## Background
A rental firm hires cleaning machines by the week to towns, event organisers and shopping streets. It wants a driverless, battery-powered street sweeper for squares and promenades. Customers' staff load, empty and charge it with little training, and the machines get knocked against kerbs and bollards. The firm and its partners would take 200 a year.

The maker is a sheet-metal and welding shop that buys in its plastic parts. It has no stamping press, and any tooling must pay for itself within 1,000 machines.

## Goals
- Sweep 4,000 m² of open paving an hour, for 6 hours on one charge, at an average draw of 1,600 W.
- Pick up dust, leaves, cans and bottles up to 70 mm across.
- Carry 50 kg of litter, and 50 L of water to lay the dust.
- Sweep to the foot of a wall while the body keeps 250 mm away from it.
- Turn round within a 4.5 m circle, brushes working.
- Travel at 6 km/h, and climb short 10 % ramps fully loaded.
- Let one person empty it without lifting, and with no push or pull above 200 N.
- Cost at most 25,000 euros to build.

## Constraints
- It travels on a trailer bed 2.6 m long and 1.5 m wide, and may weigh 600 kg empty.
- It passes under awnings 1.9 m high.
- The supply is 48 V, to suit the firm's chargers, and never passes 60 V. Electrical units are protected to IP54.
- If it touches a person, at the front or at any part that sticks out, it must stop before anything hard presses on them.
- Parts that stick out must survive a knock against a kerb or bollard at sweeping speed without repair.

**Design reasoning**

## What the brief asks in numbers
I budget 450 kg empty. The parts, added up, come nearer 500 kg, so I calculate with 500 + 50 + 57 = about 610 kg, or 6.0 kN. The front wheel may carry half of that, 3 kN.

Six hours at 1,600 W is 9.6 kWh: a 48 V, 200 Ah pack. At 0.8 m/s, 4,000 m²/h needs 1.4 m of brushed width, before any overlap.

## Choosing the layout

| Question | Option | At the brief's limits | Result |
|---|---|---|---|
| Turning | Four wheels, 35° mean lock, 1,100 mm wheelbase | 5.7 m circle | too wide |
| | One front wheel, ±70° | 3.9 m circle | chosen |
| Lifting bottles | Suction, 125 mm duct, 40 m/s, 6 kPa, half efficient | 5.9 kW | drains the pack in under 2 h |
| | Roller brush, 12 N m at 600 rpm | 0.75 kW | chosen |
| Reaching walls | Fixed brushes | 1.85 m wide | won't fit the trailer |
| | Swinging arms | 1.85 m out, 1.35 m folded | chosen |
| Emptying | Lifting dump | lift frame and rams | costs too much |
| | Pull-out hopper on its own wheels | no lifting | chosen |

Two outer and two inner discs bring litter to the centre line. The roller throws it over the rear axle into the hopper, and a fan draws the dust through a pleated filter. The battery stands on the deck between the axles.

## Arms that take a knock
Each outer arm carries its brush 377 mm from an upright king pin. The bristles reach 924 mm from the centre line. The widest roof pod stands at 619 mm, so 305 mm is left to a wall. The head leans forward so that the brush's front arc sweeps, and its outermost tips hang about 17 mm above the road until the brush presses down.

A rigid arm would bend at the first bollard. Instead, a spring presses a slider against two rollers, 60 mm either side of the pin's line. It lets go at 830 N × 60 mm = 50 N m and then centres itself. At rated torque, brush drag is at most 16 N m / 0.276 m × 0.653 m = 38 N m, so steady sweeping doesn't fold the arm. At the brush motor's peak of 24 N m it reaches 57 N m, and the arm may give briefly. Knocked back 30°, the brush moves 377 × (sin 36° − sin 6°) = 182 mm rearward.

A safety edge runs round the front of each guard ring, and a contact strip covers the bumper. Parallel links keep the brush's angle as it lifts. Each lift actuator of brushes and roller works in a 14 mm slot, so that the bristles lie on the road by their own weight.

## Torque, axis by axis
Masses and friction are estimates. Arm swing and brush drives have under a tenth in hand, so drag must be measured; if it is higher, the brushes must press less.

| Axis | Needs, N m | Has, N m |
|---|---|---|
| Steering | 0.8 × 3,000 N × 0.035 m = 84 | 100, peak 160 |
| Rear wheels, each | 5,984 N × (10 % ramp + 2 % rolling) × 0.15 m / 2 = 54 | 38, peak 110 |
| Arm swing | 38 | 1,000 N × 0.041 m = 41 at the worse end |
| Outer lift | 15 kg × 9.81 × 0.17 m = 25 | 58 |
| Inner lift | 8 kg × 9.81 × 0.31 m = 24 | 130 |
| Roller lift | 147 N at the roller × 0.235 m = 35 | 105 |
| Outer brush | 147 N × 0.4 × 0.25 m = 15 | 16, peak 24 |
| Inner brush | 78 N × 0.4 × 0.2 m = 6.3 | 6.5, peak 14 |
| Roller | 147 N × 0.4 × 0.149 m = 8.8 | 12, peak 30 |
| Flap | 2 kg × 9.81 × 0.1 m = 2 | 29 |

The steering servo has a 50:1 head and drives an 18:64 gear pair. A side force of 0.7 × 3 kN at the tyre bends the 35 mm stem at its lower bearing: 2,100 N × 353 mm / 4,209 mm³ = 176 MPa, in S355. The notch at its shoulder, fatigue and the fork's welded crown have still to be worked out.

With the whole load at mid-wheelbase, each 40 × 80 × 3 rail sees 823 N m / 13,960 mm³ = 59 MPa. Tripled for kerbs, that is 177 MPa against 235.

## Bottles in, litter out
The front skirt hangs on a flap that opens about 100 mm. The wall above it stands 45 mm off the roller's tips, and a can rides partly between two bristle rows.

The hopper lies in a cradle on runners that slope 8.5°. Drawn back 406 mm, it sinks 60 mm onto its own four wheels and rolls away. Pushing it home full takes about 68 kg × 9.81 × sin 8.5° = 99 N. A damper slows it on the way out.

## Materials without press tools
At 200 a year, laser cutting and a press brake need no tooling of their own. Large skins are vacuum formed on cheap single-sided tools. Injection moulds are kept for small parts, most of them with ribs, lugs or bosses.

| Pieces | Material | Process | What it asks of the shape |
|---|---|---|---|
| Rails, posts, bows | S235 tube | sawn, welded | square ends |
| Walls, brackets, links | S235 sheet | laser, brake | flat blanks |
| Deck, fork, brush carriers | S355, 4 to 10 mm | laser, brake | flat blanks |
| Steering gears | C45 | hobbed, hardened | straight teeth |
| Front hub, brush flanges, steering head | 6061-T6 | turned | round bodies |
| Pins | C45 | turned | clip grooves |
| Shells, roof, doors | ABS, 3 to 4.5 mm | vacuum formed | draft, round corners |
| Hopper, tank | HDPE, 5 mm | rotationally moulded | large radii |
| Pods, hatch, charge well, drive covers | ASA | injection moulded | draft, even walls |
| Skirts | rubber | die cut | flat |

ABS grows more than steel in the sun, so the outer screws of each shell's flank stand in 8 mm holes.

Bought: transaxle with differential and brake, gearmotors, actuators, wheels, brushes, battery, filter, blower, slides, sensors and drivers.

## Cables past moving arms
Drivers, fuses and computer sit on one upright panel behind the nose. The outer arms' leads and water hoses leave the frame over the king pins, so swinging mainly twists them. The brush motor's lead enters its cover from below, because a lifted head can pass close under the bumper. The wheel sensor's lead loops round the stem.

## Building and servicing it
Weld and coat the frame. Fit the transaxle, fork and steering, then roller and arms. Battery, filter and panel follow, then the harness and the tank. Shells, roof, hopper and doors go on last.

A brush comes off with three M8 bolts. The roller slides out sideways once the side guard, the idle arm, the tunnel's side plate and the shaft's collar are off. The 85 kg battery leaves through a side door and needs a lift table.

## Check against the brief

| Target | Verdict |
|---|---|
| 4,000 m²/h | met only if overlap and turns take under 13 %, which a trial route has to show: bristles within 2 mm of the road span 1.6 m, and 0.8 m/s × 1.6 m = 4,600 before both |
| 6 h at 1,600 W | missed on the estimates above: brushes, roller, fan and travel take about 1,330 W at the shafts, or 1,660 W at 80 % efficiency, before electronics; the brushes must press less or turn slower, and the pack, whose 9.6 kWh leave no reserve, must grow |
| Dust, leaves, cans, 70 mm bottles | to be tested: flap and hopper mouth open about 100 mm, but the gap ahead of the roller's tips is only 45 mm; if bottles jam, the tunnel's front wall must move forward |
| 50 kg litter, 50 L water | water met, about 57 L; litter to be tested: the slides bear 150 kg a pair, but 50 kg fits only if it heaps to about 100 L at 0.5 kg/L |
| Wall at 250 mm | to be tested: the tips reach 305 mm, but must be pressed down about 17 mm to sweep there; if that fails, the head must lean further outward in its slots |
| 4.5 m circle | met, 3.9 m |
| 6 km/h | met: 14.3 rad/s × 0.15 m = 7.7 km/h |
| 10 % ramps | met for short climbs, on peak torque; the way down only at 0.2 m/s |
| Emptying at 200 N | to be tested: about 99 N plus friction to push home, about 150 N to tip; the latches squeeze the gaskets |
| Trailer bed | met: about 2.3 × 1.35 m, arms folded, on 2.6 × 1.5 m |
| 600 kg | met on estimates of 450 to 500 kg; to be weighed |
| 1.9 m | met, 1.65 m |
| 48 V, under 60 V | met only with both charger and traction controller set below 60 V, since braking feeds the pack; to be tested with the pack full |
| IP54 | to be tested; transaxle, steering servo, roller motor, actuators, blower and many smaller units have no rating specified yet, and must be ordered to it |
| Stop on touch | missed at the inner brushes, the roof pods, the nose beside the contact strip and, at 0.8 m/s, the strip itself and, down a ramp, at 6 km/h or with the arms swung in, the guard rings; elsewhere to be tested |
| Knocks | missed at the inner brushes, whose rigid arms a bollard would bend, and at the outer arms when swung in; elsewhere to be tested; the roof pods have no sideways give either |
| 25,000 euros | not costed, nor is it shown that the moulds pay for themselves within 1,000 machines: both need quotes; laser-cut frame, formed skins, single transaxle and pull-out hopper serve it, but a larger pack, sprung inner arms and safety-rated sensors will add to the bill |

The inner brush backs stand 92 mm outside the flanks with no safety edge. That keeps the arm simple and stiff, but each must fold on a spring and carry a safety-edged guard, as the outer ones do; the right arm stands only 46 mm from the roller's belt cover, so the fold has to be worked out, and may add width. The roof pods stand up to 119 mm outside and have no edge either. They must move inside the flanks' line, and the kerb sensor's view from there has to be tested. Between the 580 mm wide contact strip and the guard rings, the nose has no safety edge. Bumper and strip must span the whole nose, and their clearance to the lifted arms has to be worked out.

Stopping is also tight. Peak wheel torque needs 133 mm from 0.8 m/s, which leaves 49 mm of the arm's fold, or about 60 ms, for sensing. If a kerb passes under the ring, the arm's own switch trips only after 27 mm, and 22 mm are left. If tests fail, sweeping speed must drop.

Swung in, an outer arm points almost straight ahead. A push from the front then folds it only at 50 N m / 0.039 m = 1.3 kN, and by just 52 mm. Its head needs a mount that also yields lengthwise, which has to be worked out.

The contact strip yields only 35 mm after it trips, and the lidar and sonars that slow the machine near obstacles aren't safety-rated. Sensors that are must slow it to 0.3 m/s before it reaches anyone: braking then takes 133 mm × (0.3 / 0.8)² = 19 mm and leaves about 50 ms to respond, but a crowd will cost area per hour. Where such sensors can see past arms and brushes has to be worked out. At 6 km/h, or 1.67 m/s, braking takes 133 mm × (1.67 / 0.8)² = 580 mm, far more than the arm's fold, so until those sensors slow the machine the guard rings count as missed at that speed too. Down a 10 % ramp, 598 N of the wheels' 2 × 110 N m / 0.15 m = 1,467 N only hold the machine back. Braking from 0.8 m/s then takes 133 mm × 1,467 / 869 = 225 mm, more than the arm's fold, so the computer, whose IMU reads the slope, must hold it to 0.2 m/s down ramps, which takes 225 mm × (0.2 / 0.8)² = 14 mm. That IMU isn't safety-rated either: a slope sensor that is must back the limit, and until then the guard rings count as missed there. Whether the rear tyres grip well enough for this on wet paving has to be tested.

The model below has no sprung inner arms, lengthwise give in the outer ones, inset pods, full-width strip or safety-rated sensors yet. Each of these holds up its release, since each guards people.

design.py (build123d, millimetres) builds the pieces and their assembly, and ends with product, the parts list, where each made piece names the folder of its shop programs. Its other words: bodies: what moves as one, the first standing still; joins: how the copies of a body hold; joints: a tree, each at 0 in the pose drawn; stops: copies that meet at the end of a range; loops: pins that close a linkage; couples: gears, screws, belts and cables; followers: pushed along until they touch; rolls: how it runs on the floor; springs: their two ends; cables: drawn only; order: each copy with the way it comes from, and how far; show: about six seconds of the product at work; along: threaded on before the wire is fixed; carries: the load of its use; yearly: how many are made in a year; spec: the ratings, loads, sizes and flows of such a product; drives: what moves each axis; tools: tool points with their payload. Part 1 of 7:

FILE: design.py
"""Autonomous three-wheel street sweeper: four disc brushes, a roller, a pull-out hopper and a roof lidar.

x runs across, y from the nose to the tail, z up from the road. "Right" is +x, and copy 1 of a pair is the right one.
"""

from functools import cache
from math import acos, atan, atan2, copysign, cos, degrees, hypot, pi, radians, sin, sqrt, tan

from build123d import *


SIDES = (1, -1)
RIGHT, LEFT, BACK, FRONT, UP, DOWN = (1, 0, 0), (-1, 0, 0), (0, 1, 0), (0, -1, 0), (0, 0, 1), (0, 0, -1)
CLEAR = {3: 3.4, 4: 4.5, 5: 5.5, 6: 6.6, 8: 9, 10: 11}  # clearance holes, ISO 273 medium
RIVET_HOLE, RIVET_L = {4: 6, 5: 7, 6: 9, 8: 11}, {4: 9, 5: 10, 6: 12, 8: 14}  # blind rivet nuts, as set
PITCH = {3: 0.5, 4: 0.7, 5: 0.8, 6: 1, 8: 1.25, 10: 1.5}
CUT_PLAY = 0.3  # of a pin or spigot in a laser-cut hole
EDGE_BREAK = 0.3  # of the cut edges that a hand meets
RUN_PLAY = 0.05  # comes off a pin or journal that runs in a bush
BUSH_PRESS, PRESS, BALL_PRESS = 0.05, 0.03, 0.01  # of a bush, a taper bearing's ring and a ball bearing in its seat
HUB_PRESS = 0.03  # N7: outer rings that turn under load in light alloy stay tight to 70 C
END_PLAY = 1  # along a pin, between welded or bent cheeks
KEY_PLAY = 0.06  # keyways in hubs are D10
FLOAT = 14  # of the slot at each lift actuator's rod: with the pin let down to its middle, a brush lies on the road by its own weight and follows it 15 up and down

# Body
HALF = 500
LENGTH = 1800
SILL = 430  # lower edge of the flanks, top of the rails
EAVE = 1254  # top of the frame
SEAM = 2
WALL, ROOF_T = 4.5, 4  # formed shells and roof
SIDE_DRAFT = 2
TAPE_W, TAPE_T, TAPE_L, BOND = 24, 3, (600, 1180), 0.1  # foam tape takes up the 2 mm by which ABS outgrows its metal rails
FLANK_SCREW_IN, FLANK_HOLE = 20, 8  # three screws hold each flank of a shell; the outer two stand in wide holes, so that the ABS can grow

# Front shell
CROWN_R, CORNER_R = 5000, 150
BELLY_Z, BELLY_R = 720, 5500  # the front bows out most at this height
CHIN_Z = 382
CHIN_CUT = ((305, 372), (348, 448), (HALF + 20, 424))  # clears the brush arms
ARCH_HALF, ARCH_RISE = 440, 20  # the seam under the roof rises toward the middle
VISOR_Z, VISOR_W, VISOR_H, VISOR_T, VISOR_Y = 1046, 808, 158, 4, 46
VISOR_RIM = 7
VISOR_FLARE = (0.65, 0.3, 1.2)  # of its recess: ends, top, bottom
LAMP_X, LAMP_D, LAMP_BEZEL, LAMP_RING = 322, 96, 114, (62, 86)
CAMERA_D, CAMERA_BEZEL, CAMERA_Z = 40, 56, (690, 1320)
SONAR_D, SONAR_AT = 48, (282, 878)
CAP_D, CAP_PLUG, CAP_AT = 62, 48, (437, 1195)
CAP_SLEEVE, CAP_ROOT_R, CAP_RIBS = 46, 1.2, 4
MARKER_AT, MARKER_SIZE, MARKER_PLUG, MARKER_RIM = (445, 545), (24, 90, 12), 12, 3.5
PLATE_Z, PLATE_W, PLATE_H, PLATE_Y = 410, 240, 48, 12
HATCH_W, HATCH_Z, HATCH_GAP, HATCH_LIP = 198, (721, 867), 3.5, (44, 3.6, 7)
HATCH_PIVOT = (13, 850)
STOP_D, STOP_AT = 22, (198, 1180)  # IEC 60947-5-1 panel hole
# The contact strip leads the lower camera by 41, trips after 6 and gives 35 more. Near anything that lidar or sonars see, the machine creeps at 0.3 m/s and stops in 30.
BUMPER_W, BUMPER_TUBE, BUMPER_Y, BUMPER_Z = 580, (25, 3), 8, 355
EDGE_DEPTH = 60
STAY_X, STAY_T, TOW_EYE, TOW_D = 98, 8, (72, 376), 22
RANGER_D, RANGER_Z = 18, (490, 375)  # sonars in the tail and in the side guards

# Roof, pods and mast
ROOF_HALF, ROOF_FRONT, TAIL_R = 503, 17, 100
ROOF_BANDS = ((EAVE + SEAM, 0), (1361, 9), (1412, 11))  # height and inset of lip, crease and shoulder
ROOF_EDGE_R, ROOF_TOP = 30, 1466
ROOF_CROWN = (175, 135, 1560)  # half width, front and rear of the flat top
POD_Z, POD_ROOT, POD_Y, POD_PLUG = 1314, 373, (30, 118), (425, 20)
POD_HEADS = {1: ((567, 82), 52, (1272, 1345)), -1: ((-513, 74), 45, (1284, 1347))}  # centre, radius, heights
POD_SCREW_Z, POD_SCREW_ANGLES, POD_BOSS, POD_PILOT = 1304, (30, 48), (13, 5), (3.4, 16)  # round the roof's corner
MAST_Y, MAST_R, MAST_TOP, MAST_PCD, LIDAR_PCD = 340, 98, 1550, 160, 70
LIDAR_R, LIDAR_H, DISH_R, DISH_H = 47, 58, 78, 44
STUB_AT, PUCK_AT, DOME_AT = (122, 430), (0, 188), (290, MAST_Y)
PUCK, DOME = (180, 100, 16), (90, 14)

# Doors
DOOR_T, DOOR_DEPTH, DOOR_GAP, DOOR_GROWTH = 3, 20, 4, 3  # a side door grows toward its lock in the sun
DOOR_TUBE, DOOR_FRAME_IN = (25, 2), (17, 48)  # a side door's frame, and how far it lies from the free edges and from the hinged one
TAIL_HALF, TAIL_TOP = 363, 1184  # the opening of the rear door
HINGE_Z, HINGE_AXIS, HINGE_HOLES, HINGE_T = (580, 1070), 5, (20, 18), 3
LOCK_Z, LOCK_IN, LOCK_D, LOCK_REACH = 1040, 58, 22, 40.5

# Chassis
RAIL, RAIL_X, RAIL_Y = (40, 80, 3), 360, (240, 1740)
CROSS_Y = (360, 750)
DECK_T, NOSE_T = 4, 8
DECK, RAIL_Z = SILL + DECK_T, SILL - RAIL[1]
POST, TUBE, TUBE_T = 40, 30, 3
POST_X, POST_Y = HALF - POST / 2, (245, 1555)
TIE_Z = (560, 835, 1110)  # screws from inside the posts into the shells' rails
ACCESS_D, OUTRIGGER_T = 12, 8
DRAIN_D, DRAIN_OFF = 8, 11  # in the deck under each post, beside its outrigger
BOW_Y, BOW_SCREW_X = (MAST_Y, 920, 1500), 452
WAIST_X, WAIST_Z = HALF - POST - TUBE / 2, 715
BEARER_Y = (MAST_Y, 950, 1110)
BEARER_TOP = WAIST_Z + 1.5 * TUBE
LOOM_Y = 490  # of the cable ways in the deck

# Wheels and steering
TYRE_D, TYRE_W, RIM_D, RIM_T, WHEEL_PCD, HUB_D = 300, 100, 200, 5, 100, 60
AXLE_Z, STEER_Y = TYRE_D / 2, 210
REAR_Y, TRACK = STEER_Y + 1100, 880
PAD_Z, PAD_BOLT = 190, 55  # the transaxle's mounting pads
FORK_HALF, FORK_T, FORK_TOP = 92, 10, 320
HUB_HALF = 45
BALL = (20, 47, 14)  # 6204
TAPER, TAPER_Z = (35, 62, 18), (344, 442)  # 32007
ABUTMENT_D = 40  # of the stem's shoulder and the gear's hub: each bears on the inner ring of a 32007 alone, clear of its cage and rollers
HEAD_D, HEAD_PCD, HEAD_FLANGE = 80, 102, 8
MODULE, GEAR_TEETH, PINION_TEETH, BACKLASH = 2.5, 64, 18, 0.15
GEAR_Z = TAPER_Z[1] + TAPER[2]
GEAR_H, GEAR_HUB, GEAR_BORE, PINION_BORE = 24, 4, 30, 16
PINION_Y = STEER_Y + MODULE * (GEAR_TEETH + PINION_TEETH) / 2
STEER_RANGE, STOP_PIN_R = 70, 55
BRIDGE_TOP, BRIDGE_T, BRIDGE_FEET, SERVO_BOLT = 503, 6, ((126, 240), (126, 318)), 32
BRIDGE_HALF, BRIDGE_Y, GEAR_GUARD_SCREW = 95, (117, 380), (60, 11)
BRIDGE_DOWEL, DOWEL_D = (126, 279), 10  # sets the gears' centre distance
MAGNET, HOLDER = (6, 3), (18, 9)
NOSE_CABLE, SOUNDER_AT = (215, 318), (-215, 318)

# Outer arms: u runs along an arm from its king pin
KING, KING_D, KING_BLOCK = (345, 205), 16, 35
ARM_OUT, ARM_SWING, REACH = 36, 60, 377
ARM_YIELD = {-1: -25, 1: 30}  # inward until a swung-in head nears the wheel, and back until the brushes meet
CHEEK_T, EAR_T, EAR_REACH = 5, 4, 25
LINK_L, LINK_W, LINK_T, LINK_DROOP = 170, 34, 3, 19
LINK_DROP, LINK_LIFT = 10, 28  # the drop follows the bristles' wear
LINK_U, LINK_Z, LINK_EYE, LINK_SLOT = 45, (305, 255), (68, 14), -60
HEAD_U, HEAD_DROP = LINK_U + LINK_L * cos(radians(LINK_DROOP)), LINK_L * sin(radians(LINK_DROOP))
LINK_PIN, RAM_PIN = 12, 10
LIFT_TOP = (72, 486)
LEVER_R, LEVER_Z = 48, 446
LEVER_HUB, LEVER_HUB_Z, LEVER_TAIL = 30, (440, 486), 40
# The switch trips at 5 degrees back and at 12 inward, so the machine stands before the arm is on its stop. The most is 64 N m, or 1520 N at the swing actuator.
YOKE_Z, YOKE_T, YOKE_STEP, YOKE_ROLLER = 490, 8, 42, (24, 60)
TRACK_ROLLER = (8, 24, 15)  # NATR 8
SLIDER_ANGLE, SLIDER_T, SLIDER_HEAD, SLIDER_STEM, SLIDER_FORK = 255, 8, (20, 66), 22, (38, 34)
SPRING_WIRE, SPRING_D, SPRING_COILS, SPRING_L, SPRING_FREE = 6, 40, 13, 136, 168  # 26 N/mm: 830 N as fitted, 1520 N and 610 MPa folded right back
SPRING_SEAT, SPRING_POST_T, SPRING_CAP_T, SPRING_BOLT = (44, 4), 8, 6, 33
SWITCH_ANGLE, SWITCH_R, SWITCH, SWITCH_PITCH = 100, 51.5, (14, 27, 16), 12
LOBE_R, LOBE_SPAN, LOBE_CORNER = 37, 7, 2
RAM_SHUT, RAM_STROKE, RAM_EYE = 160, 50, 25
UPRIGHT_U, UPRIGHT_TOP, UPRIGHT_HALF, CARRIER_Z, CARRIER_T = 240, 255, 52, 160, 6
# A head leans out along its arm and forward across it, so that only the brush's front arc sweeps; slots set the second angle.
HEAD_PITCH, HEAD_ROLL, TILT_Z, TILT_BOLT, TILT_SLOT = 3, 3, 226, (40, 213), 6
NOZZLE_AT, NOZZLE_AIM, NOZZLE_DIP = (-60, 178), 18, 25  # on the carrier's front horn: it wets the road just ahead of the bristles
DRIVE_PCD, DRIVE_PILOT, SHAFT_D = 80, 40, 20
COVER_R, COVER_STEP, COVER_TOP, COVER_T, COVER_LUG = (73, 67), 252, 324, 2.5, (-62, 74)
# A lifted head that is knocked inward passes close under the bumper, so no lead runs over it: the motor's leaves its cover downward, through the carrier.
COVER_WAY, COVER_WAY_D, UNDER_CARRIER = (-92, 0), 16, CARRIER_Z - 20
GUARD_R, GUARD_D, GUARD_GAP = 152, 25, 24
RING_EDGE, RING_EDGE_ARC = (8, 12), 80
FLANGE_H, FLANGE_DROP, BRUSH_PCD = 30, 38, 84
OUTER_BRUSH, INNER_BRUSH = (150, 276), (132, 215)  # radii of the back and of the bristles on the road

# Inner arms
INNER_AT, INNER_Z, INNER_TILT = (460, 465), 180, 4
INNER_PIVOT, INNER_EYE, INNER_DROP, INNER_LIFT = (775, 290), (640, 207), 5, 15
# Arm and hanger are welded boxes, for a rub of 1500 N sideways on the brush's back.
INNER_HEEL, INNER_KNEE, INNER_LAP, INNER_END_R, WEB_IN = (624, 173), (712, 173), (668, 226), 20, 2
INNER_PIN, INNER_BOSS = 16, 28
HANGER_R, HANGER_T, BRACE_T, HANGER_WEB = 22, 8, 6, (748, 318)

# Roller
ROLLER_Y, ROLLER_D, ROLLER_L, ROLLER_BAR = 980, 298, 600, 25
TUNNEL_X, TUNNEL_T, TUNNEL_Y, TUNNEL_Z, FRONT_T = 316, 4, (783, 1150), 65, 3
FLAP_Z, FLAP_HINGE_X, FLAP_OPEN = 135, 200, 75  # the coarse-litter flap opens 100 high
FLAP_EYE, FLAP_TOP = (758, 103), (686, 299)
ROLLER_PIVOT, ROLLER_MOTOR, ROLLER_EYE = (745, 235), (665, 205), (635, 225)
ROLLER_DROP, ROLLER_LIFT = 5, 12
ARM_X, ARM_T, CRANK_X, SQUARE = 331, 8, -105, 15
PIVOT_BOLTS = ((790, 285), (790, 330))
HATCH_SCREWS = ((832, 325), (980, 335), (1120, 310))
HOUSING_PCD, MOTOR_PCD = 66, 90
PULLEY_TEETH, BELT_PITCH, BELT_X, BELT_W = (20, 90), 5, 369, 15
BELT_CASE = ((*ROLLER_MOTOR, 64), (ROLLER_Y, ROLLER_D / 2, 82))  # the cover shuts on the drive arm, whose edge is its skid
BELT_POSTS, BELT_POST_L = (90, 190), 55
SKIRT_T, SKIRT_Z, STRIP_T = 4, 80, 2
GUARD_Y, GUARD_T = (810, 1145), 3

# Hopper, dust and water
ROTO_T = 5
GASKET_T, GASKET_GAP, HOOD_TOP, HOOD_T = 10, 7, 570, 3
HOPPER_Y, HOPPER_TOP = (TUNNEL_Y[1] + TUNNEL_T + GASKET_GAP, 1740), HOOD_TOP - HOOD_T - GASKET_GAP
HOPPER_HALF, HOPPER_FLOORS, SHOULDER_Z = (311, 333), (275, 100), 465
MOUTH = (560, 100, 365)  # width, height and middle
HOOD_HALF, HOOD_END, HOOD_FEET = 353, 1760, ((388, 1220), (388, 1690))
LATCH_AT, LATCH_T, LATCH_L, BUFFER_RISE = (300, 594), 6, 70, 46
HANDLE_BOLT, HANDLE_HALF, HANDLE_H = (185, 495), 150, 48
# To empty it, its tailgate is taken off and it is tipped over its rear wheels at the pit: 150 N at its nose when it is full.
GATE_WAY, GATE_Z, GATE_T, GATE_KNOB, GATE_SLANT = (602, 256, 238), (88, 417), 3, (1710, 240), 45
WHEEL_PLATE_T, GATE_PLAY = 6, 0.3  # the knobs spring the tailgate's flanges in by their play
HOPPER_AXLES, HOPPER_BAR, HOPPER_WHEEL, HOPPER_HUB = ((1460, 140), (1665, 140)), 16, 160, (HOPPER_HALF[0] + WHEEL_PLATE_T + 1, 40)
WHEEL_PLATE_SCREWS = [(y + a, z + b) for y, z in HOPPER_AXLES for a, b in ((30, -15), (-15, 45))]
# The hopper lies in a cradle on two sloping runners. Drawn back, it sinks off both gaskets and onto its four wheels; full, it takes 100 N to push home.
RUNNER_AT, RUNNER_SLOPE, RUNNER = (1168, 431), 8.5, (560, 54, 19)
RUNNER_SCREWS, CRADLE_SCREWS, CRADLE_T, TIE_T = (110, 280, 450), (40, 200, 520), 4, 6
RUNNER_TRAVEL = (HOPPER_AXLES[0][1] - HOPPER_WHEEL / 2) / sin(radians(RUNNER_SLOPE))
# The runners lock at both ends of their travel. A damper lets the full hopper out at 0.1 m/s, and is free on the way in.
DAMPER_D, DAMPER_ROD, DAMPER_L = 22, 8, 580
DAMPER_X, DAMPER_EYE = -318, (HOPPER_Y[0] - TIE_T - EAR_REACH, 482)
FILTER_Y, WINDOW, FILTER_SCREWS, FILTER_RIM = 1420, (470, 320), (300, 150), 5
PLENUM_H, PLENUM_T, FAN_PCD = 170, 3, 190
TANK, TANK_Y, GROOVE, STRAP_X = (600, 300, 350), sum(BEARER_Y[1:]) / 2, 8, 328
TANK_Z = BEARER_TOP - GROOVE
TANK_OUTLET, FILLER_X = (-200, TANK_Y), 200  # both lie behind the battery
PUMP_AT, VALVE_AT = (-170, 1060), (90, 1060)

# Electrics
BATTERY, BATTERY_Y, BATTERY_BOLTS = (600, 400, 240), 770, (330, 160)
BATTERY_POLES, BATTERY_PORTS, CHARGE_Z = (-270, -220, 120), (-70, -140), sum(HATCH_Z) / 2 - 5
PANEL_Y, PANEL_T, PANEL_HALF, PANEL_SCREW_X = MAST_Y + TUBE / 2, 2, 425, 385
BOARD, BOARD_AT, BOARD_HOLES, STANDOFF = (170, 110, 1.6), (15, 1135), [(x, y) for x in (-80, 0, 80) for y in (-50, 50)], 10
UNITS = {  # width, height, depth, and the places (x, z) on the panel
    "Computer": (220, 150, 70, ((-255, 1135),)),
    "Router": (90, 80, 30, ((200, 1135),)),
    "Safety relay": (45, 100, 80, ((340, 1135),)),
    "Brush driver": (56, 90, 32, ((350, 975), (-350, 975), (255, 975), (-255, 975))),
    "Roller driver": (100, 100, 45, ((135, 975),)),
    "Converter": (80, 90, 40, ((5, 975), (-135, 975))),
    "Traction controller": (180, 100, 60, ((270, 830),)),
    "Bus bar": (120, 50, 35, ((65, 830),)),
    "Contactor": (60, 60, 70, ((-80, 830),)),
    "Main fuse": (80, 40, 35, ((-200, 830),)),
    "Control fuse": (60, 30, 30, ((-200, 775),)),
    "Isolator": (70, 70, 45, ((-325, 830),)),
}
UNIT_EAR = 9
PANEL_WAY = (-65, 1025)
CASE, CASE_RIM, CASE_SCREWS, CASE_GAP, CASE_FOAM = (196, 130, 35), (240, 158), (112, 45), 3, 4  # the board's cover
BOARD_LAMP = (-23, 18)  # shows through the clear lid
RAM_PLUGS = [(19 * (k - 3.5), -41) for k in range(8)]  # on the board, by actuator
OUTPUTS = ("right tail lamp", "right marker", "right headlamp", "shaker", "valve", "pump", "beacon", "left headlamp", "left marker", "left tail lamp")
PLUGS = {**{name: (12.5 * (k - 4.5), 41) for k, name in enumerate(OUTPUTS)}, "supply": (-75, 22), "stop": (-75, -14), "wheel sensor": (-75, 4), "computer": (75, 24), "drives": (75, 2), "encoder": (75, -18)}


# ---------------------------------------------------------------- sketches and features

PLANES = {"x": (Plane.YZ, RIGHT), "y": (Plane.XZ, BACK), "z": (Plane.XY, UP)}
CUT, KEEP = Mode.SUBTRACT, Mode.INTERSECT


def polar(r, angle, centre=(0, 0)):
    return (centre[0] + r * cos(radians(angle)), centre[1] + r * sin(radians(angle)))


def circle_of(pcd, count, centre=(0, 0), start=45):
    return [polar(pcd / 2, start + 360 * k / count, centre) for k in range(count)]


def corners(half_a, half_b, centre=(0, 0)):
    return [(centre[0] + i * half_a, centre[1] + j * half_b) for i in SIDES for j in SIDES]


def both(points):
    """Points on the right, then their mirror images."""
    return [(s * p[0], *p[1:]) for s in SIDES for p in points]


def symmetric(points):
    """A closed outline from its right half."""
    return [*points, *((-p[0], *p[1:]) for p in reversed(points) if p[0])]


def outline(points):
    """A polygon; a third number rounds that corner."""
    with BuildSketch() as sketch:
        Polygon(*(p[:2] for p in points), align=None)
        for r in {p[2] for p in points if len(p) > 2 and p[2]}:
            fillet([v for v in sketch.vertices() if any(p[2:] == (r,) and hypot(v.X - p[0], v.Y - p[1]) < 1e-4 for p in points)], r)
    return sketch.sketch


def oblong(w, h, r=0, centre=(0, 0)):
    with BuildSketch() as sketch:
        with Locations(centre):
            if 2 * r >= min(w, h):
                SlotOverall(max(w, h), min(w, h), rotation=90 * (h > w))
            elif r:
                RectangleRounded(w, h, r)
            else:
                Rectangle(w, h)
    return sketch.sketch


def around(circles):
    """The outline that a cord takes round circles (a, b, radius), listed anticlockwise."""
    leave = [degrees(atan2(b[1] - a[1], b[0] - a[0]) - acos((a[2] - b[2]) / hypot(b[0] - a[0], b[1] - a[1]))) for a, b in zip(circles, [*circles[1:], circles[0]])]
    with BuildSketch() as sketch:
        with BuildLine():
            for k, c in enumerate(circles):
                after = circles[(k + 1) % len(circles)]
                if c[2]:
                    CenterArc(c[:2], c[2], leave[k - 1], (leave[k] - leave[k - 1]) % 360)
                Line(polar(c[2], leave[k], c), polar(after[2], leave[k], after))
        make_face()
    return sketch.sketch


def slot(a, b, d):
    return around([(*a, d / 2), (*b, d / 2)])


def inset(points, t):
    """The corners of a line of points, moved t to its left; the radii follow."""
    ways = [(Vector(*b[:2]) - Vector(*a[:2])).normalized() for a, b in zip(points, points[1:])]
    moved = []
    for p, a, b in zip(points, [ways[0], *ways], [*ways, ways[-1]]):
        shift = Vector(-a.Y - b.Y, a.X + b.X) * (t / (1 + a.dot(b)))
        moved.append((p[0] + shift.X, p[1] + shift.Y, p[2] - copysign(1, a.cross(b).Z) * t if len(p) > 2 else 0))
    return moved


def folded(points, t, r):
    """The section of a sheet that lies to the left of the points, bent at each corner to the inner radius r."""
    turns = [(Vector(*b) - Vector(*a)).cross(Vector(*c) - Vector(*b)).Z for a, b, c in zip(points, points[1:], points[2:])]
    line = [points[0], *((*p, r + t * (turn > 0)) for p, turn in zip(points[1:], turns)), points[-1]]
    return outline([*line, *reversed(inset(line, t))])


def laid(axis, at, sketch):
    """A sketch square to an axis; its two coordinates are the other two of x, y, z."""
    plane, way = PLANES[axis]
    return Pos(Vector(way) * at) * (plane * sketch)


def slab(axis, sketch, span, mode=Mode.ADD):
    """Extrudes a sketch along an axis, from one end of the span to the other."""
    extrude(laid(axis, min(span), sketch), max(span) - min(span), dir=PLANES[axis][1], mode=mode)


def pegs(axis, spots, d, span, mode=Mode.ADD):
    plane, way = PLANES[axis]
    with Locations(*(Pos(Vector(way) * (sum(span) / 2)) * plane.location * Pos(*spot) for spot in spots)):
        Cylinder(d / 2, abs(span[1] - span[0]), mode=mode)


def holes(axis, spots, d, span):
    pegs(axis, spots, d, span, CUT)


def block(x, y, z, mode=Mode.ADD):
    with Locations((sum(x) / 2, sum(y) / 2, sum(z) / 2)):
        Box(abs(x[1] - x[0]), abs(y[1] - y[0]), abs(z[1] - z[0]), mode=mode)


def turned(profile, mode=Mode.ADD):
    """Revolves a half section (radius, z) about z."""
    revolve(Plane.XZ * outline(profile), Axis.Z, mode=mode)


def pierce(places, d, depth=40):
    """Holes along z of each place, through the wall that lies there."""
    with Locations(*places):
        Cylinder(d / 2, depth, mode=CUT)


def creases(part):
    """The edges where two faces meet at an angle."""
    normals = {}
    for face in part.faces():
        for edge in face.edges():
            normals.setdefault(edge, []).append(face.normal_at(edge @ 0.5))
    return [edge for edge, pair in normals.items() if pair[0].get_angle(pair[-1]) > 5]


def break_edges(sheet, t):
    """Round the outline of a sheet that is then bent, or the ends of a tube, on both faces; it is done at the bench."""
    chamfer([e for e in creases(sheet) if not e.is_closed and abs(e.length - t) > 0.01], EDGE_BREAK)


def facing(way, x, y, z):
    """A place whose z points that way; its x stays level."""
    way = Vector(way).normalized()
    return Location(Plane((x, y, z), x_dir=Vector(UP).cross(way) if abs(way.Z) < 0.99 else RIGHT, z_dir=way))


def spot(place, *point):
    return tuple((place * Pos(*point)).position)


def way_of(place, way):
    return tuple(Vector(spot(place, *way)) - place.position)


# ---------------------------------------------------------------- skin

SHELL_END = POST_Y[0] - POST / 2 - 1
TAIL_START = POST_Y[1] + POST / 2 + 1
DOOR_Y = (POST_Y[0] + POST / 2 + DOOR_GAP + DOOR_GROWTH, POST_Y[1] - POST / 2 - DOOR_GAP)
DOOR_Z = (DECK + DOOR_GAP, EAVE - TUBE - DOOR_GAP)


def belly(z):
    return (z - BELLY_Z) ** 2 / (2 * BELLY_R)


def corner_centre(front, half, draft):
    """Of the arc between the crowned front and a flank that is half wide at the shell's end."""
    slope = tan(radians(draft))
    x0 = half - CORNER_R / cos(radians(draft)) + (front + CROWN_R - SHELL_END) * slope
    back = (x0 * slope + sqrt((1 + slope**2) * (CROWN_R - CORNER_R) ** 2 - x0**2)) / (1 + slope**2)
    return x0 - back * slope, front + CROWN_R - back


def plan(front, t, half=HALF, draft=SIDE_DRAFT, end=SHELL_END + 30, end_r=0):
    """A level section of the body, t inside its surface: crowned front, round corners, straight flanks."""
    centre = corner_centre(front, half, draft)
    start = degrees(atan2(centre[1] - front - CROWN_R, centre[0]))
    a, m, b = (polar(CORNER_R - t, angle, centre) for angle in (start, (start - draft) / 2, -draft))
    c = (b[0] + (end - t - b[1]) * tan(radians(draft)), end - t)
    with BuildSketch() as sketch:
        with BuildLine():
            ThreePointArc((-a[0], a[1]), (0, front + t), a)
            for s in SIDES:
                ThreePointArc(*((s * x, y) for x, y in (a, m, b)))
            Polyline(b, c, (-c[0], c[1]), (-b[0], b[1]))
        make_face()
        if end_r:
            fillet(sketch.vertices().group_by(Axis.Y)[-1], end_r - t)
    return sketch.sketch


def on_shell(x, z):
    """A place on the front shell, its z along the normal."""
    cx, cy = corner_centre(belly(z), HALF, SIDE_DRAFT)
    on_crown = abs(x) < cx * CROWN_R / (CROWN_R - CORNER_R)
    cx, cy, r = (0, belly(z) + CROWN_R, CROWN_R) if on_crown else (copysign(cx, x), cy, CORNER_R)
    depth = sqrt(r**2 - (x - cx) ** 2)
    return facing((x - cx, -depth, depth * (z - BELLY_Z) / BELLY_R), x, cy - depth, z)


def on_flank(s, end, z):
    """A place near the edge of a flank, its z along the normal; end is -1 on the front shell and 1 on the rear one."""
    slope = tan(radians(SIDE_DRAFT))
    return facing((s, end * slope, 0), s * (HALF - FLANK_SCREW_IN * slope), (SHELL_END if end < 0 else TAIL_START) + end * FLANK_SCREW_IN, z)


def flank_holes(rows):
    return [([row[1] for row in rows], CLEAR[6]), ([p for row in rows for p in row[::2]], FLANK_HOLE)]


FLANK_SCREWS = [[on_flank(s, end, z) for z in TIE_Z] for end in (-1, 1) for s in SIDES]
ROOF_LEAN = atan(ROOF_BANDS[1][1] / (ROOF_BANDS[1][0] - ROOF_BANDS[0][0]))
SONARS = [on_shell(x, z) for x, z in both([SONAR_AT])]
MARKERS = [on_shell(x, z) for x, z in both([MARKER_AT])]
CAP_PLACE = on_shell(*CAP_AT)
TAIL_LAMPS = [facing(BACK, x, LENGTH, z) for x, z in both([(381, 760)])]
RANGERS = [  # behind, on the tail's flanks, and ahead of the rear wheels
    *(facing(BACK, s * 381, LENGTH, RANGER_Z[0]) for s in SIDES),
    *(facing((s, tan(radians(SIDE_DRAFT)), 0), s * (HALF - 80 * tan(radians(SIDE_DRAFT))), TAIL_START + 80, RANGER_Z[0]) for s in SIDES),
    *(facing((s, 0, 0), s * (HALF - 4), sum(GUARD_Y) / 2, RANGER_Z[1]) for s in SIDES),
]
CAMERAS = [
    on_shell(0, CAMERA_Z[0]),
    facing(FRONT, 0, VISOR_Y - VISOR_T, VISOR_Z),
    facing((0, -1, tan(ROOF_LEAN)), 0, ROOF_FRONT + (CAMERA_Z[1] - ROOF_BANDS[0][0]) * tan(ROOF_LEAN), CAMERA_Z[1]),
    facing(BACK, 0, LENGTH, (TAIL_TOP + EAVE) / 2),
]
HEADLAMPS = [facing(FRONT, s * LAMP_X, VISOR_Y - VISOR_T, VISOR_Z) for s in SIDES]
STOPS = [
    facing((-1, -tan(radians(SIDE_DRAFT)), 0), -HALF + (SHELL_END - STOP_AT[0]) * tan(radians(SIDE_DRAFT)), *STOP_AT),
    facing(BACK, 250, LENGTH, (TAIL_TOP + EAVE) / 2),
]
RESET = STOPS[1] * Pos(80, 0)


def pocket(y, z, w, h, r, flare, t):
    """A recess in the front with its floor at y, flared toward its ends, top and bottom; t larger all round."""
    sections = []
    for rise in (-t, y + 5):
        end, top, bottom = (m * rise + t * hypot(1, m) for m in flare)
        sections.append(laid("y", y - rise, oblong(w + 2 * end, h + top + bottom, r + (top + bottom) / 2, (0, z + (top - bottom) / 2))))
    with BuildPart() as recess:
        loft(sections, ruled=True)
    return recess.part


@cache
def front_blank(t):
    """The front's smooth body, t inside its surface; it runs past the trim lines."""
    with BuildPart() as body:
        loft([laid("z", z, plan(belly(z), t)) for z in (CHIN_Z - 40, (CHIN_Z + EAVE) / 2, EAVE + 40)])
    return body.part


@cache
def front_body(t):
    """The same, with the recesses of visor and number plate."""
    w, h = VISOR_W + 2 * VISOR_RIM, VISOR_H + 2 * VISOR_RIM
    with BuildPart() as body:
        add(front_blank(t))
        add(pocket(VISOR_Y, VISOR_Z, w, h, h / 2 - 2, VISOR_FLARE, t), mode=CUT)
        ring = [e for e in creases(body.part) if abs(e.center().Z - VISOR_Z) < h and abs(e.center().X) < w / 2 + 30 and e.center().Y < VISOR_Y + t + 1]
        floor = [e for e in ring if abs(e.center().Y - VISOR_Y - t) < 0.01]
        fillet(floor, 6 + t)
        fillet([e for e in body.edges() if any((e.center() - rim.center()).length < 0.01 for rim in ring if rim not in floor)], 13 - t)
        add(pocket(PLATE_Y, PLATE_Z, PLATE_W + 12, PLATE_H + 4, 8, (5, 5, 2.5), t), mode=CUT)
    return body.part


def arch(z):
    """All that lies above the seam between roof and front shell, whose ends are at z."""
    with BuildSketch() as sketch:
        with BuildLine():
            ThreePointArc((ARCH_HALF, z), (0, z + ARCH_RISE), (-ARCH_HALF, z))
            Polyline((ARCH_HALF, z), (HALF + 20, z), (HALF + 20, z + 300), (-HALF - 20, z + 300), (-HALF - 20, z), (-ARCH_HALF, z))
        make_face()
    return sketch.sketch


def hatch_outline(gap):
    half, (bottom, top) = HATCH_W / 2, HATCH_Z
    right = inset([(0, bottom), (half - 42, bottom, 80), (half, bottom + 22, 26), (half, top, 10), (0, top)], gap)
    return outline(symmetric(right[1:-1]))


def chin_cut(s):
    (x0, z0), (x1, z1), (x2, z2) = CHIN_CUT
    return outline([(s * x0, z0), (s * x1, z1, 12), (s * x2, z2), (s * x2, z0)])


FRONT_HOLES = [
    ([CAMERAS[0], CAMERAS[1]], CAMERA_D + 0.5),
    (SONARS, SONAR_D + 0.5),
    ([CAP_PLACE], CAP_PLUG + 0.5),
    (MARKERS, MARKER_PLUG + 0.5),
    (STOPS[:1], STOP_D + 0.5),
    *flank_holes(FLANK_SCREWS[:2]),
]


def make_front_shell():
    with BuildPart() as shell:
        add(front_body(0))
        add(front_body(WALL), mode=CUT)
        block((-HALF - 10, HALF + 10), (-10, SHELL_END), (CHIN_Z, EAVE + 30), KEEP)
        through = (-10, SHELL_END + 10)
        for window in (arch(EAVE), hatch_outline(0), chin_cut(1), chin_cut(-1)):
            slab("y", window, through, CUT)
        holes("y", both([(LAMP_X, VISOR_Z)]), LAMP_D + 0.5, through)
        for places, d in FRONT_HOLES:
            pierce(places, d)
    return shell.part


def make_visor():
    with BuildPart() as visor:
        slab("z", oblong(VISOR_W, VISOR_H, VISOR_H / 2), (0, VISOR_T))
        holes("z", both([(LAMP_X, 0)]), LAMP_D + 0.5, (0, VISOR_T))
        holes("z", [(0, 0)], CAMERA_D + 0.5, (0, VISOR_T))
    return visor.part


def make_number_plate():
    with BuildPart() as plate:
        slab("z", oblong(PLATE_W, PLATE_H, 6), (0, 2))
    return plate.part


def make_contact_strip():
    """A rubber profile with round end caps, its foot at z = 0; its chambers and contacts are left out"""
    half = BUMPER_TUBE[0] / 2
    with BuildPart() as strip:
        slab("x", outline(symmetric([(half, 0), (half, 12), (half - 2, EDGE_DEPTH, 9)])), (-BUMPER_W / 2, BUMPER_W / 2))
        slab("y", outline(symmetric([(BUMPER_W / 2, -1), (BUMPER_W / 2, EDGE_DEPTH + 1, 20)])), (-half, half), KEEP)
    return strip.part


def make_cap():
    """Blanks the hole of an optional corner sensor. Ribs centre its plug, whose round root clears the hole's edge."""
    home, r = CAP_PLACE.inverse(), CAP_SLEEVE / 2
    with BuildPart() as cap:
        turned([(0, -8), (CAP_D / 2 + 0.3, -8), (CAP_D / 2 - 0.2, 5), (0, 5)])
        add(home * front_blank(-2.5), mode=KEEP)
        add(home * front_blank(-0.1), mode=CUT)
        turned([(r - 2, 0.3), (r, 0.3), (r - 0.2, -12), (r - 1.8, -12)])
        fillet([e for e in creases(cap.part) if hypot((e @ 0).X, (e @ 0).Y) < CAP_PLUG / 2 and (e @ 0).Z > -WALL], CAP_ROOT_R)
        with Locations((0, 0, 0.3)), PolarLocations(r - 0.2, CAP_RIBS, 45):
            Cone(1, 1.2, 10, align=(Align.CENTER, Align.CENTER, Align.MAX))
    return cap.part


HATCH_FACES, HATCH_LUG, WELL_RIB, WELL_DEPTH = (1.5, 4.5), 70, 73, 62
WELL_ROOT_R, WELL_MOUTH_R, RIB_ROOT_R = 1.5, 3, 0.8


def drafted_rib(x, profile, root, tip, t):
    """A rib of this side view, t thick at its root and tapering toward its tip along y."""
    with BuildPart() as rib:
        slab("x", profile, (x - t, x + t))
        slab("z", outline([(x + s * (t / 2 - abs(y - root) * tan(radians(0.6))), y) for s, y in ((1, root), (1, tip), (-1, tip), (-1, root))]), (0, EAVE), KEEP)
    return rib.part


def make_hatch(drilled=True):
    (front, back), (y, z) = HATCH_FACES, HATCH_PIVOT
    with BuildPart() as hatch:
        extrude(laid("y", back, hatch_outline(HATCH_GAP)), back - front, dir=FRONT, taper=2)
        w, t, proud = HATCH_LIP
        extrude(laid("y", front, oblong(w, t, t / 2, (0, HATCH_Z[0] + HATCH_GAP + t))), proud, dir=FRONT, taper=5)
        for s in SIDES:
            add(drafted_rib(s * HATCH_LUG, around([(back, z - 22, 0), (y, z, 5.5), (back, z + 8, 0)]), back, y + 6, 2.6))
        if drilled:
            holes("x", [HATCH_PIVOT], 4.4, (-HATCH_W, HATCH_W))
    return hatch.part


def well_body(t):
    """The pocket as a solid, t inside its outer surface."""
    with BuildPart() as body:
        mouth = oblong(HATCH_W + 7 - 2 * t, HATCH_Z[1] - HATCH_Z[0] + 15 - 2 * t, 11 - t, (0, sum(HATCH_Z) / 2 + 4))
        extrude(laid("y", 0, mouth), WELL_DEPTH - t, dir=BACK, taper=1.5)
        fillet(body.edges().group_by(Axis.Y)[-1], 5 - t)
    return body.part


def make_charge_well(drilled=True):
    """The pocket behind the hatch, with its hinge ribs and the stop that the hatch falls on"""
    (y, z), floor, stop = HATCH_PIVOT, WELL_DEPTH - 3, HATCH_Z[0] + 10
    outside, inside = well_body(0), well_body(3)
    with BuildPart() as well:
        slab("y", oblong(HATCH_W + 20, HATCH_Z[1] - HATCH_Z[0] + 26, 16, (0, sum(HATCH_Z) / 2 + 5)), (0, 20))
        add(front_blank(WALL + 2.9), mode=CUT)
        add(outside)
        add(inside, mode=CUT)
        add(front_blank(WALL + 0.1), mode=KEEP)
        for body, r in ((outside, WELL_ROOT_R), (inside, WELL_MOUTH_R)):
            fillet([e for e in creases(well.part) if body.shell().distance_to(e @ 0.5) < 0.01], r)
        for s in SIDES:
            add(drafted_rib(s * WELL_RIB, around([(y, z, 5.5), (floor, z - 12, 0), (floor, z + 12, 0)]), floor, y - 6, 3))
        add(drafted_rib(0, outline([(HATCH_FACES[1], stop), (HATCH_FACES[1], stop + 8), (floor, stop + 22), (floor, stop - 2)]), floor, 0, 3))
        fillet([e for e in creases(well.part) if abs(e.center().Y - floor) < 0.01], RIB_ROOT_R)
        if drilled:
            holes("x", [HATCH_PIVOT], 3.95, (-HATCH_W, HATCH_W))
        holes("y", [(0, CHARGE_Z)], 50.5, (floor, WELL_DEPTH))
    return well.part


def roof_rounds(t):
    """Insets and heights along the roof's round edge, t inside its surface."""
    shoulder, shoulder_in = ROOF_BANDS[2]
    return [polar(ROOF_EDGE_R - t, a, (shoulder_in + ROOF_EDGE_R, shoulder)) for a in (178, 157, 136, 115, 94)]


@cache
def roof_body(t):
    """The roof as a solid, t inside its surface."""
    (lip, _), crease, _ = ROOF_BANDS
    section = lambda z, i: laid("z", z, plan(ROOF_FRONT, i, ROOF_HALF, 0, LENGTH + ROOF_HALF - HALF, TAIL_R + ROOF_HALF - HALF))
    rounds = roof_rounds(t)
    half, front, rear = ROOF_CROWN
    with BuildPart() as body:
        loft([section(lip - 20, t - 20 * tan(ROOF_LEAN)), section(crease[0], crease[1] + t), section(*rounds[0][::-1])], ruled=True)
        loft([section(z, i) for i, z in rounds])
        loft([section(*rounds[-1][::-1]), laid("z", ROOF_TOP - t, plan(front, 0, half, 0, rear, TAIL_R))], ruled=True)
    return body.part


def on_corner(s, angle):
    """A place on a front corner of the roof, its z along the normal."""
    r = CORNER_R - (POD_SCREW_Z - ROOF_BANDS[0][0]) * tan(ROOF_LEAN)
    (x, y), (a, b) = polar(r, -angle, corner_centre(ROOF_FRONT, ROOF_HALF, 0)), polar(1, -angle)
    return facing((s * a, b, tan(ROOF_LEAN)), s * x, y, POD_SCREW_Z)


def on_slope(x, y):
    """A place on a side slope of the roof, its z along the normal."""
    edge_in, edge_z = roof_rounds(0)[-1]
    fall = (ROOF_TOP - edge_z) / (ROOF_HALF - edge_in - ROOF_CROWN[0])
    return Pos(x, y, ROOF_TOP - fall * (abs(x) - ROOF_CROWN[0])) * Rot(0, copysign(degrees(atan(fall)), x), 0)


DOMES = [on_slope(*at) for at in both([DOME_AT])]
MAST_SCREWS = circle_of(MAST_PCD, 4, (0, MAST_Y))
POD_SCREWS = {s: [on_corner(s, angle) for angle in POD_SCREW_ANGLES] for s in SIDES}
ROOF_HOLES = [
    (CAMERAS[2:3], CAMERA_D + 0.5, 40),
    (POD_SCREWS[1] + POD_SCREWS[-1], 4.8, 20),
    ([facing(FRONT, s * POD_PLUG[0], 62, POD_Z) for s in SIDES], POD_PLUG[1] + 0.5, 60),
    ([Pos(x, y, ROOF_TOP) for x, y in MAST_SCREWS], CLEAR[5], 20),
    ([Pos(*at, ROOF_TOP) for at in (STUB_AT, PUCK_AT)] + DOMES, 12.5, 20),
    ([Pos(0, MAST_Y - 45, ROOF_TOP)], 24, 20),
]


def make_roof():
    with BuildPart() as roof:
        add(roof_body(0))
        add(roof_body(ROOF_T), mode=CUT)
        block((-HALF - 20, HALF + 20), (0, LENGTH + 20), (EAVE - 30, EAVE + SEAM), CUT)
        slab("y", oblong(2 * HALF + 20, 60, 0, (0, EAVE)) - arch(EAVE + SEAM), (0, 150), CUT)
        for places, d, depth in ROOF_HOLES:
            pierce(places, d, depth)
    return roof.part


POD_T = 3


@cache
def pod_body(s, t):
    """A corner pod as a solid, t inside its surface: an arm that hugs the roof's corner, and a round head."""
    (x, y), r, (bottom, top) = POD_HEADS[s]
    half, bow = 25, 300  # the arm's half height, and the radius of its front and back
    with BuildPart() as body:
        slab("y", oblong(abs(x) - POD_ROOT + half - 2 * t, 2 * (half - t), half, (s * (abs(x) + half + POD_ROOT) / 2, POD_Z)), (0, 200))
        for middle in (POD_Y[0] + bow, POD_Y[1] - bow):
            pegs("x", [(middle, POD_Z)], 2 * (bow - t), (0, 2 * x), KEEP)
        fillet(creases(body.part), 6 - t)
        block((x, x + s * 60), (0, 200), (bottom, top), CUT)
        with BuildPart(mode=Mode.PRIVATE) as head:
            turned(inset([(0, bottom), (r - 8, bottom, 5), (r - 0.7, bottom + 20, 20), (r, POD_Z), (r - 1, top, 6), (0, top)], t))
        add(Pos(x, y) * head.part)
    return body.part


def pod_room(s, upper):
    with BuildPart() as room:
        add(pod_body(s, POD_T))
        if not upper:
            outside, core = (d / 2 for d in POD_BOSS)
            boss = lathed((core - 0.3, -30), (outside + 0.3, -30), (outside, -2), (core, -2))
            add([Pos(*spot(p, 0, 0, outside - 1.5)[:2], POD_Z) * boss for p in POD_SCREWS[s]], mode=CUT)
    return room.part


def pod_half(s, upper, drilled=True):
    """The halves meet at the middle of the arm; the lower one has the socket, and two bosses for the screws from inside the roof."""
    at, _, (bottom, _) = POD_HEADS[s]
    with BuildPart() as half:
        add(pod_body(s, 0))
        add(pod_room(s, upper), mode=CUT)
        add(roof_body(-0.1), mode=CUT)
        split(bisect_by=Plane.XY.offset(POD_Z), keep=Keep.TOP if upper else Keep.BOTTOM)
        holes("z", [at], 40.4, (bottom, bottom + POD_T))
        if drilled and not upper:
            pierce(POD_SCREWS[s], POD_PILOT[0], 2 * POD_PILOT[1])
    return half.part


def make_right_pod_top():
    return pod_half(1, True)


def make_right_pod_tray():
    return pod_half(1, False)


def make_left_pod_top():
    return pod_half(-1, True)


def make_left_pod_tray():
    return pod_half(-1, False)


MAST_T = 3.5


def mast_body(t):
    h = MAST_TOP - ROOF_TOP
    with BuildPart() as body:
        side = inset([(MAST_R, 0), (MAST_R - 2, h - 32, 14), (58, h - 12, 8), (52, h, 5), (0, h)], t)
        turned([(0, 0), (side[0][0], 0), *side[1:]])
    return body.part


def make_mast_base():
    h = MAST_TOP - ROOF_TOP
    with BuildPart() as base:
        with Locations(*circle_of(MAST_PCD, 4)):
            Cone(5, 5.8, h, align=(Align.CENTER, Align.CENTER, Align.MIN))
        add(mast_body(0), mode=KEEP)
        add(mast_body(0) - mast_body(MAST_T))
        with Locations(*circle_of(MAST_PCD, 4)):
            Cone(3, 2.5, h - 29, align=(Align.CENTER, Align.CENTER, Align.MIN), mode=CUT)
        holes("z", circle_of(MAST_PCD, 4), 6, (0, 9))
        holes("z", circle_of(LIDAR_PCD, 4), CLEAR[4], (h - MAST_T, h))
        holes("z", [(0, 0)], 30, (h - MAST_T, h))
    return base.part

@cache
def tail_body(t):
    """The rear shell as a solid, t inside its surface; it runs past the trim lines."""
    flank = lambda y: HALF - (y - TAIL_START) * tan(radians(SIDE_DRAFT))
    right = inset([(flank(TAIL_START - 30), TAIL_START - 30), (flank(LENGTH), LENGTH, TAIL_R - 5), (0, LENGTH)], t)
    with BuildPart() as body:
        slab("z", outline(symmetric(right[:-1])), (SILL - 30, EAVE + 30))
    return body.part


def hinge_holes(s):
    """Of the leaf on side s of a hinge's axis: across and along."""
    return [(s * HINGE_HOLES[0], j * HINGE_HOLES[1]) for j in SIDES]


TAIL_HINGE_X = DOOR_GAP / 2 - TAIL_HALF
TAIL_WINDOW = (2 * TAIL_HALF, 2 * (TAIL_TOP - SILL), 24, (0, SILL))
TAIL_HOLES = [
    (CAMERAS[3:], CAMERA_D + 0.5),
    ([STOPS[1], RESET], STOP_D + 0.5),
    *flank_holes(FLANK_SCREWS[2:]),
    (TAIL_LAMPS, MARKER_PLUG + 0.5),
    (RANGERS[:4], RANGER_D + 0.5),
    ([facing(BACK, TAIL_HINGE_X + a, LENGTH, z + b) for z in HINGE_Z for a, b in hinge_holes(-1)], CLEAR[5]),
]


def make_rear_shell():
    with BuildPart() as shell:
        add(tail_body(0))
        add(tail_body(WALL), mode=CUT)
        block((-HALF - 10, HALF + 10), (TAIL_START, LENGTH + 10), (SILL, EAVE), KEEP)
        slab("y", oblong(*TAIL_WINDOW), (LENGTH - 20, LENGTH + 1), CUT)
        for places, d in TAIL_HOLES:
            pierce(places, d)
    return shell.part


# A door is drawn lying: its outer face at z = 0, its hinges toward +x or -x, its lower edge toward -y.
SIDE_DOOR = (DOOR_Y[1] - DOOR_Y[0], DOOR_Z[1] - DOOR_Z[0])
REAR_DOOR = (2 * (TAIL_HALF - DOOR_GAP), TAIL_TOP - DOOR_GAP - DOOR_Z[0])
FIELD_IN, FIELD_DEPTH = 110, 8
VENT = (180, 12)


@cache
def door_body(size, t):
    """A door as a solid, t inside its surface: a drafted tray with a sunk field."""
    w, h = size
    with BuildPart() as body:
        extrude(laid("z", -DOOR_DEPTH - 12, oblong(w + 2 - 2 * t, h + 2 - 2 * t, 23 - t)), DOOR_DEPTH + 12 - t, taper=5)
        fillet(body.edges().group_by(Axis.Z)[-1], 11 - t)
        grow = t * tan(radians(15))
        floor = laid("z", -FIELD_DEPTH - t, oblong(w - 2 * (FIELD_IN - grow), h - 2 * (FIELD_IN - grow), 50 + grow))
        extrude(floor, FIELD_DEPTH + t + 1, taper=-60, mode=CUT)
        for z, r in ((-FIELD_DEPTH - t, 15 + t), (-t, 15 - t)):
            fillet([e for e in creases(body.part) if abs(e.center().Z - z) < 0.01], r)
    return body.part


def door_cuts(size, hand):
    """Middles of a door's vents, hinge holes and lock; hand is the side of its hinges."""
    w, h = size
    up = lambda z: z - DOOR_Z[0] - h / 2
    columns, first = ((hand * 380,), 520) if size == SIDE_DOOR else ((-110, 110), 740)
    vents = [(x, up(first + 60 + 30 * k)) for x in columns for k in range(6)]
    screws = [(hand * (w + DOOR_GAP) / 2 + a, up(z) + b) for z in HINGE_Z for a, b in hinge_holes(-hand)]
    return vents, screws, (hand * (LOCK_IN - w / 2), up(LOCK_Z))


def door(size, hand):
    vents, screws, lock = door_cuts(size, hand)
    with BuildPart() as panel:
        add(door_body(size, 0))
        add(door_body(size, DOOR_T), mode=CUT)
        split(bisect_by=Plane.XY.offset(-DOOR_DEPTH))
        for middle in vents:
            slab("z", oblong(*VENT, VENT[1] / 2, middle), (-DOOR_DEPTH, 0), CUT)
        holes("z", screws, CLEAR[5], (-DOOR_T - 1, 1))
        holes("z", [lock], LOCK_D + 0.5, (-DOOR_T - 1, 1))
    return panel.part


def make_right_door():
    return door(SIDE_DOOR, 1)


def make_left_door():
    return door(SIDE_DOOR, -1)


def make_rear_door():
    return door(REAR_DOOR, 1)


DOOR_RAIL_L, DOOR_STILE_L = SIDE_DOOR[0] - sum(DOOR_FRAME_IN), SIDE_DOOR[1] - 2 * (DOOR_FRAME_IN[0] + DOOR_TUBE[0])


def door_tube(length):
    """Four are welded into the frame that keeps a side door from twisting"""
    with BuildPart() as tube:
        box_tube("y", DOOR_TUBE[0], DOOR_TUBE[0], (-length / 2, length / 2), DOOR_TUBE[1])
    return tube.part


def make_door_rail():
    return door_tube(DOOR_RAIL_L)


def make_door_stile():
    return door_tube(DOOR_STILE_L)


def rail_flank(y):
    """The face of a shell's rail that lies on the flank, so far behind its flange."""
    return HALF - WALL / cos(radians(SIDE_DRAFT)) + (y + 1) * tan(radians(SIDE_DRAFT))


def rail_skirt(z):
    """The taped face of a roof rail, so far above its flange."""
    return ROOF_HALF - ROOF_T - TAPE_T - 2 * BOND - (z - SEAM) * tan(ROOF_LEAN)


def make_shell_rail():
    """A shell's flank is screwed to one leg, and the post's screws go into the other"""
    half = (TIE_Z[-1] - TIE_Z[0]) / 2 + 30
    with BuildPart() as rail:
        slab("z", folded([(rail_flank(-36), -36), (rail_flank(0), 0), (HALF - POST - 2, 0)], 3, 3), (-half, half))
        holes("y", [(POST_X, k * (half - 30)) for k in (-1, 0, 1)], RIVET_HOLE[6], (-3, 0))
        pierce([Pos(0, -SHELL_END - 1, -TIE_Z[1]) * p for p in FLANK_SCREWS[0]], RIVET_HOLE[6])
    return rail.part


def make_roof_rail():
    """Taped inside the roof's skirt; the bows' screws go into its flange"""
    half = (BOW_Y[-1] - BOW_Y[0]) / 2
    with BuildPart() as rail:
        slab("y", folded([(BOW_SCREW_X - 14, 0), (rail_skirt(0), 0), (rail_skirt(40), 40)], 3, 3), (-half - 25, half + 25))
        holes("z", [(BOW_SCREW_X, k * half) for k in (-1, 0, 1)], RIVET_HOLE[6], (0, 3))
    return rail.part


def make_hinge_plate():
    """Backs a hinge's leaf inside a plastic wall"""
    with BuildPart() as plate:
        slab("z", oblong(16, 52, 3, (HINGE_HOLES[0] + 2.5, 0)), (-6, 0))
        holes("z", hinge_holes(1), 5, (-6, 0))
    return plate.part


def make_lock_cam():
    with BuildPart() as cam:
        slab("z", around([(0, 0, 13), (LOCK_IN + 22, 0, 10)]), (0, 4))
        slab("z", oblong(8.2, 8.2), (0, 4), CUT)
    return cam.part


def make_lock_keeper():
    with BuildPart() as keeper:
        slab("z", oblong(35, 35, 4), (-30, 30))
        slab("z", oblong(31, 31, 2), (-30, 30), CUT)
    return keeper.part


# ---------------------------------------------------------------- chassis and upper frame

TOP_TUBE_Z, MAST_FOOT_X, MAST_FOOT_T = EAVE - TUBE / 2, 28, 4


def box_tube(axis, w, h, span, wall=TUBE_T):
    slab(axis, oblong(w, h, 1.5 * wall), span)
    slab(axis, oblong(w - 2 * wall, h - 2 * wall, wall / 2), span, CUT)


def on_runner(along, up=0):
    """A point (y, z) so far along the hopper's runners, and so far above their middle."""
    return polar(up, 90 - RUNNER_SLOPE, polar(along, -RUNNER_SLOPE, RUNNER_AT))


def make_rail():
    with BuildPart() as rail:
        box_tube("y", *RAIL[:2], RAIL_Y)
        holes("x", [(y, z - SILL + RAIL[1] / 2) for y, z in map(on_runner, RUNNER_SCREWS)], RIVET_HOLE[6], (-RAIL[0], RAIL[0]))
        break_edges(rail.part, TUBE_T)
    return rail.part


def make_cross_member():
    half = RAIL_X - RAIL[0] / 2
    with BuildPart() as member:
        box_tube("x", *RAIL[:2], (-half, half))
    return member.part


def make_axle_leg():
    with BuildPart() as leg:
        box_tube("z", *RAIL[:2], (PAD_Z + 10, RAIL_Z))
    return leg.part


def make_axle_foot():
    with BuildPart() as foot:
        slab("z", oblong(RAIL[0] + 12, 2 * PAD_BOLT + 36, 8), (0, 10))
        holes("z", [(0, s * PAD_BOLT) for s in SIDES], 10, (0, 10))
        holes("z", [(0, 0)], 12, (0, 10))
    return foot.part


def make_outrigger():
    """Carries a post from the rail, under the deck."""
    root, tip = RAIL_X + RAIL[0] / 2, HALF - 4
    with BuildPart() as plate:
        slab("y", outline([(root, RAIL_Z + 2), (root + 10, RAIL_Z + 2), (tip, SILL - 16, 5), (tip, SILL), (root, SILL)]), (-OUTRIGGER_T / 2, OUTRIGGER_T / 2))
    return plate.part
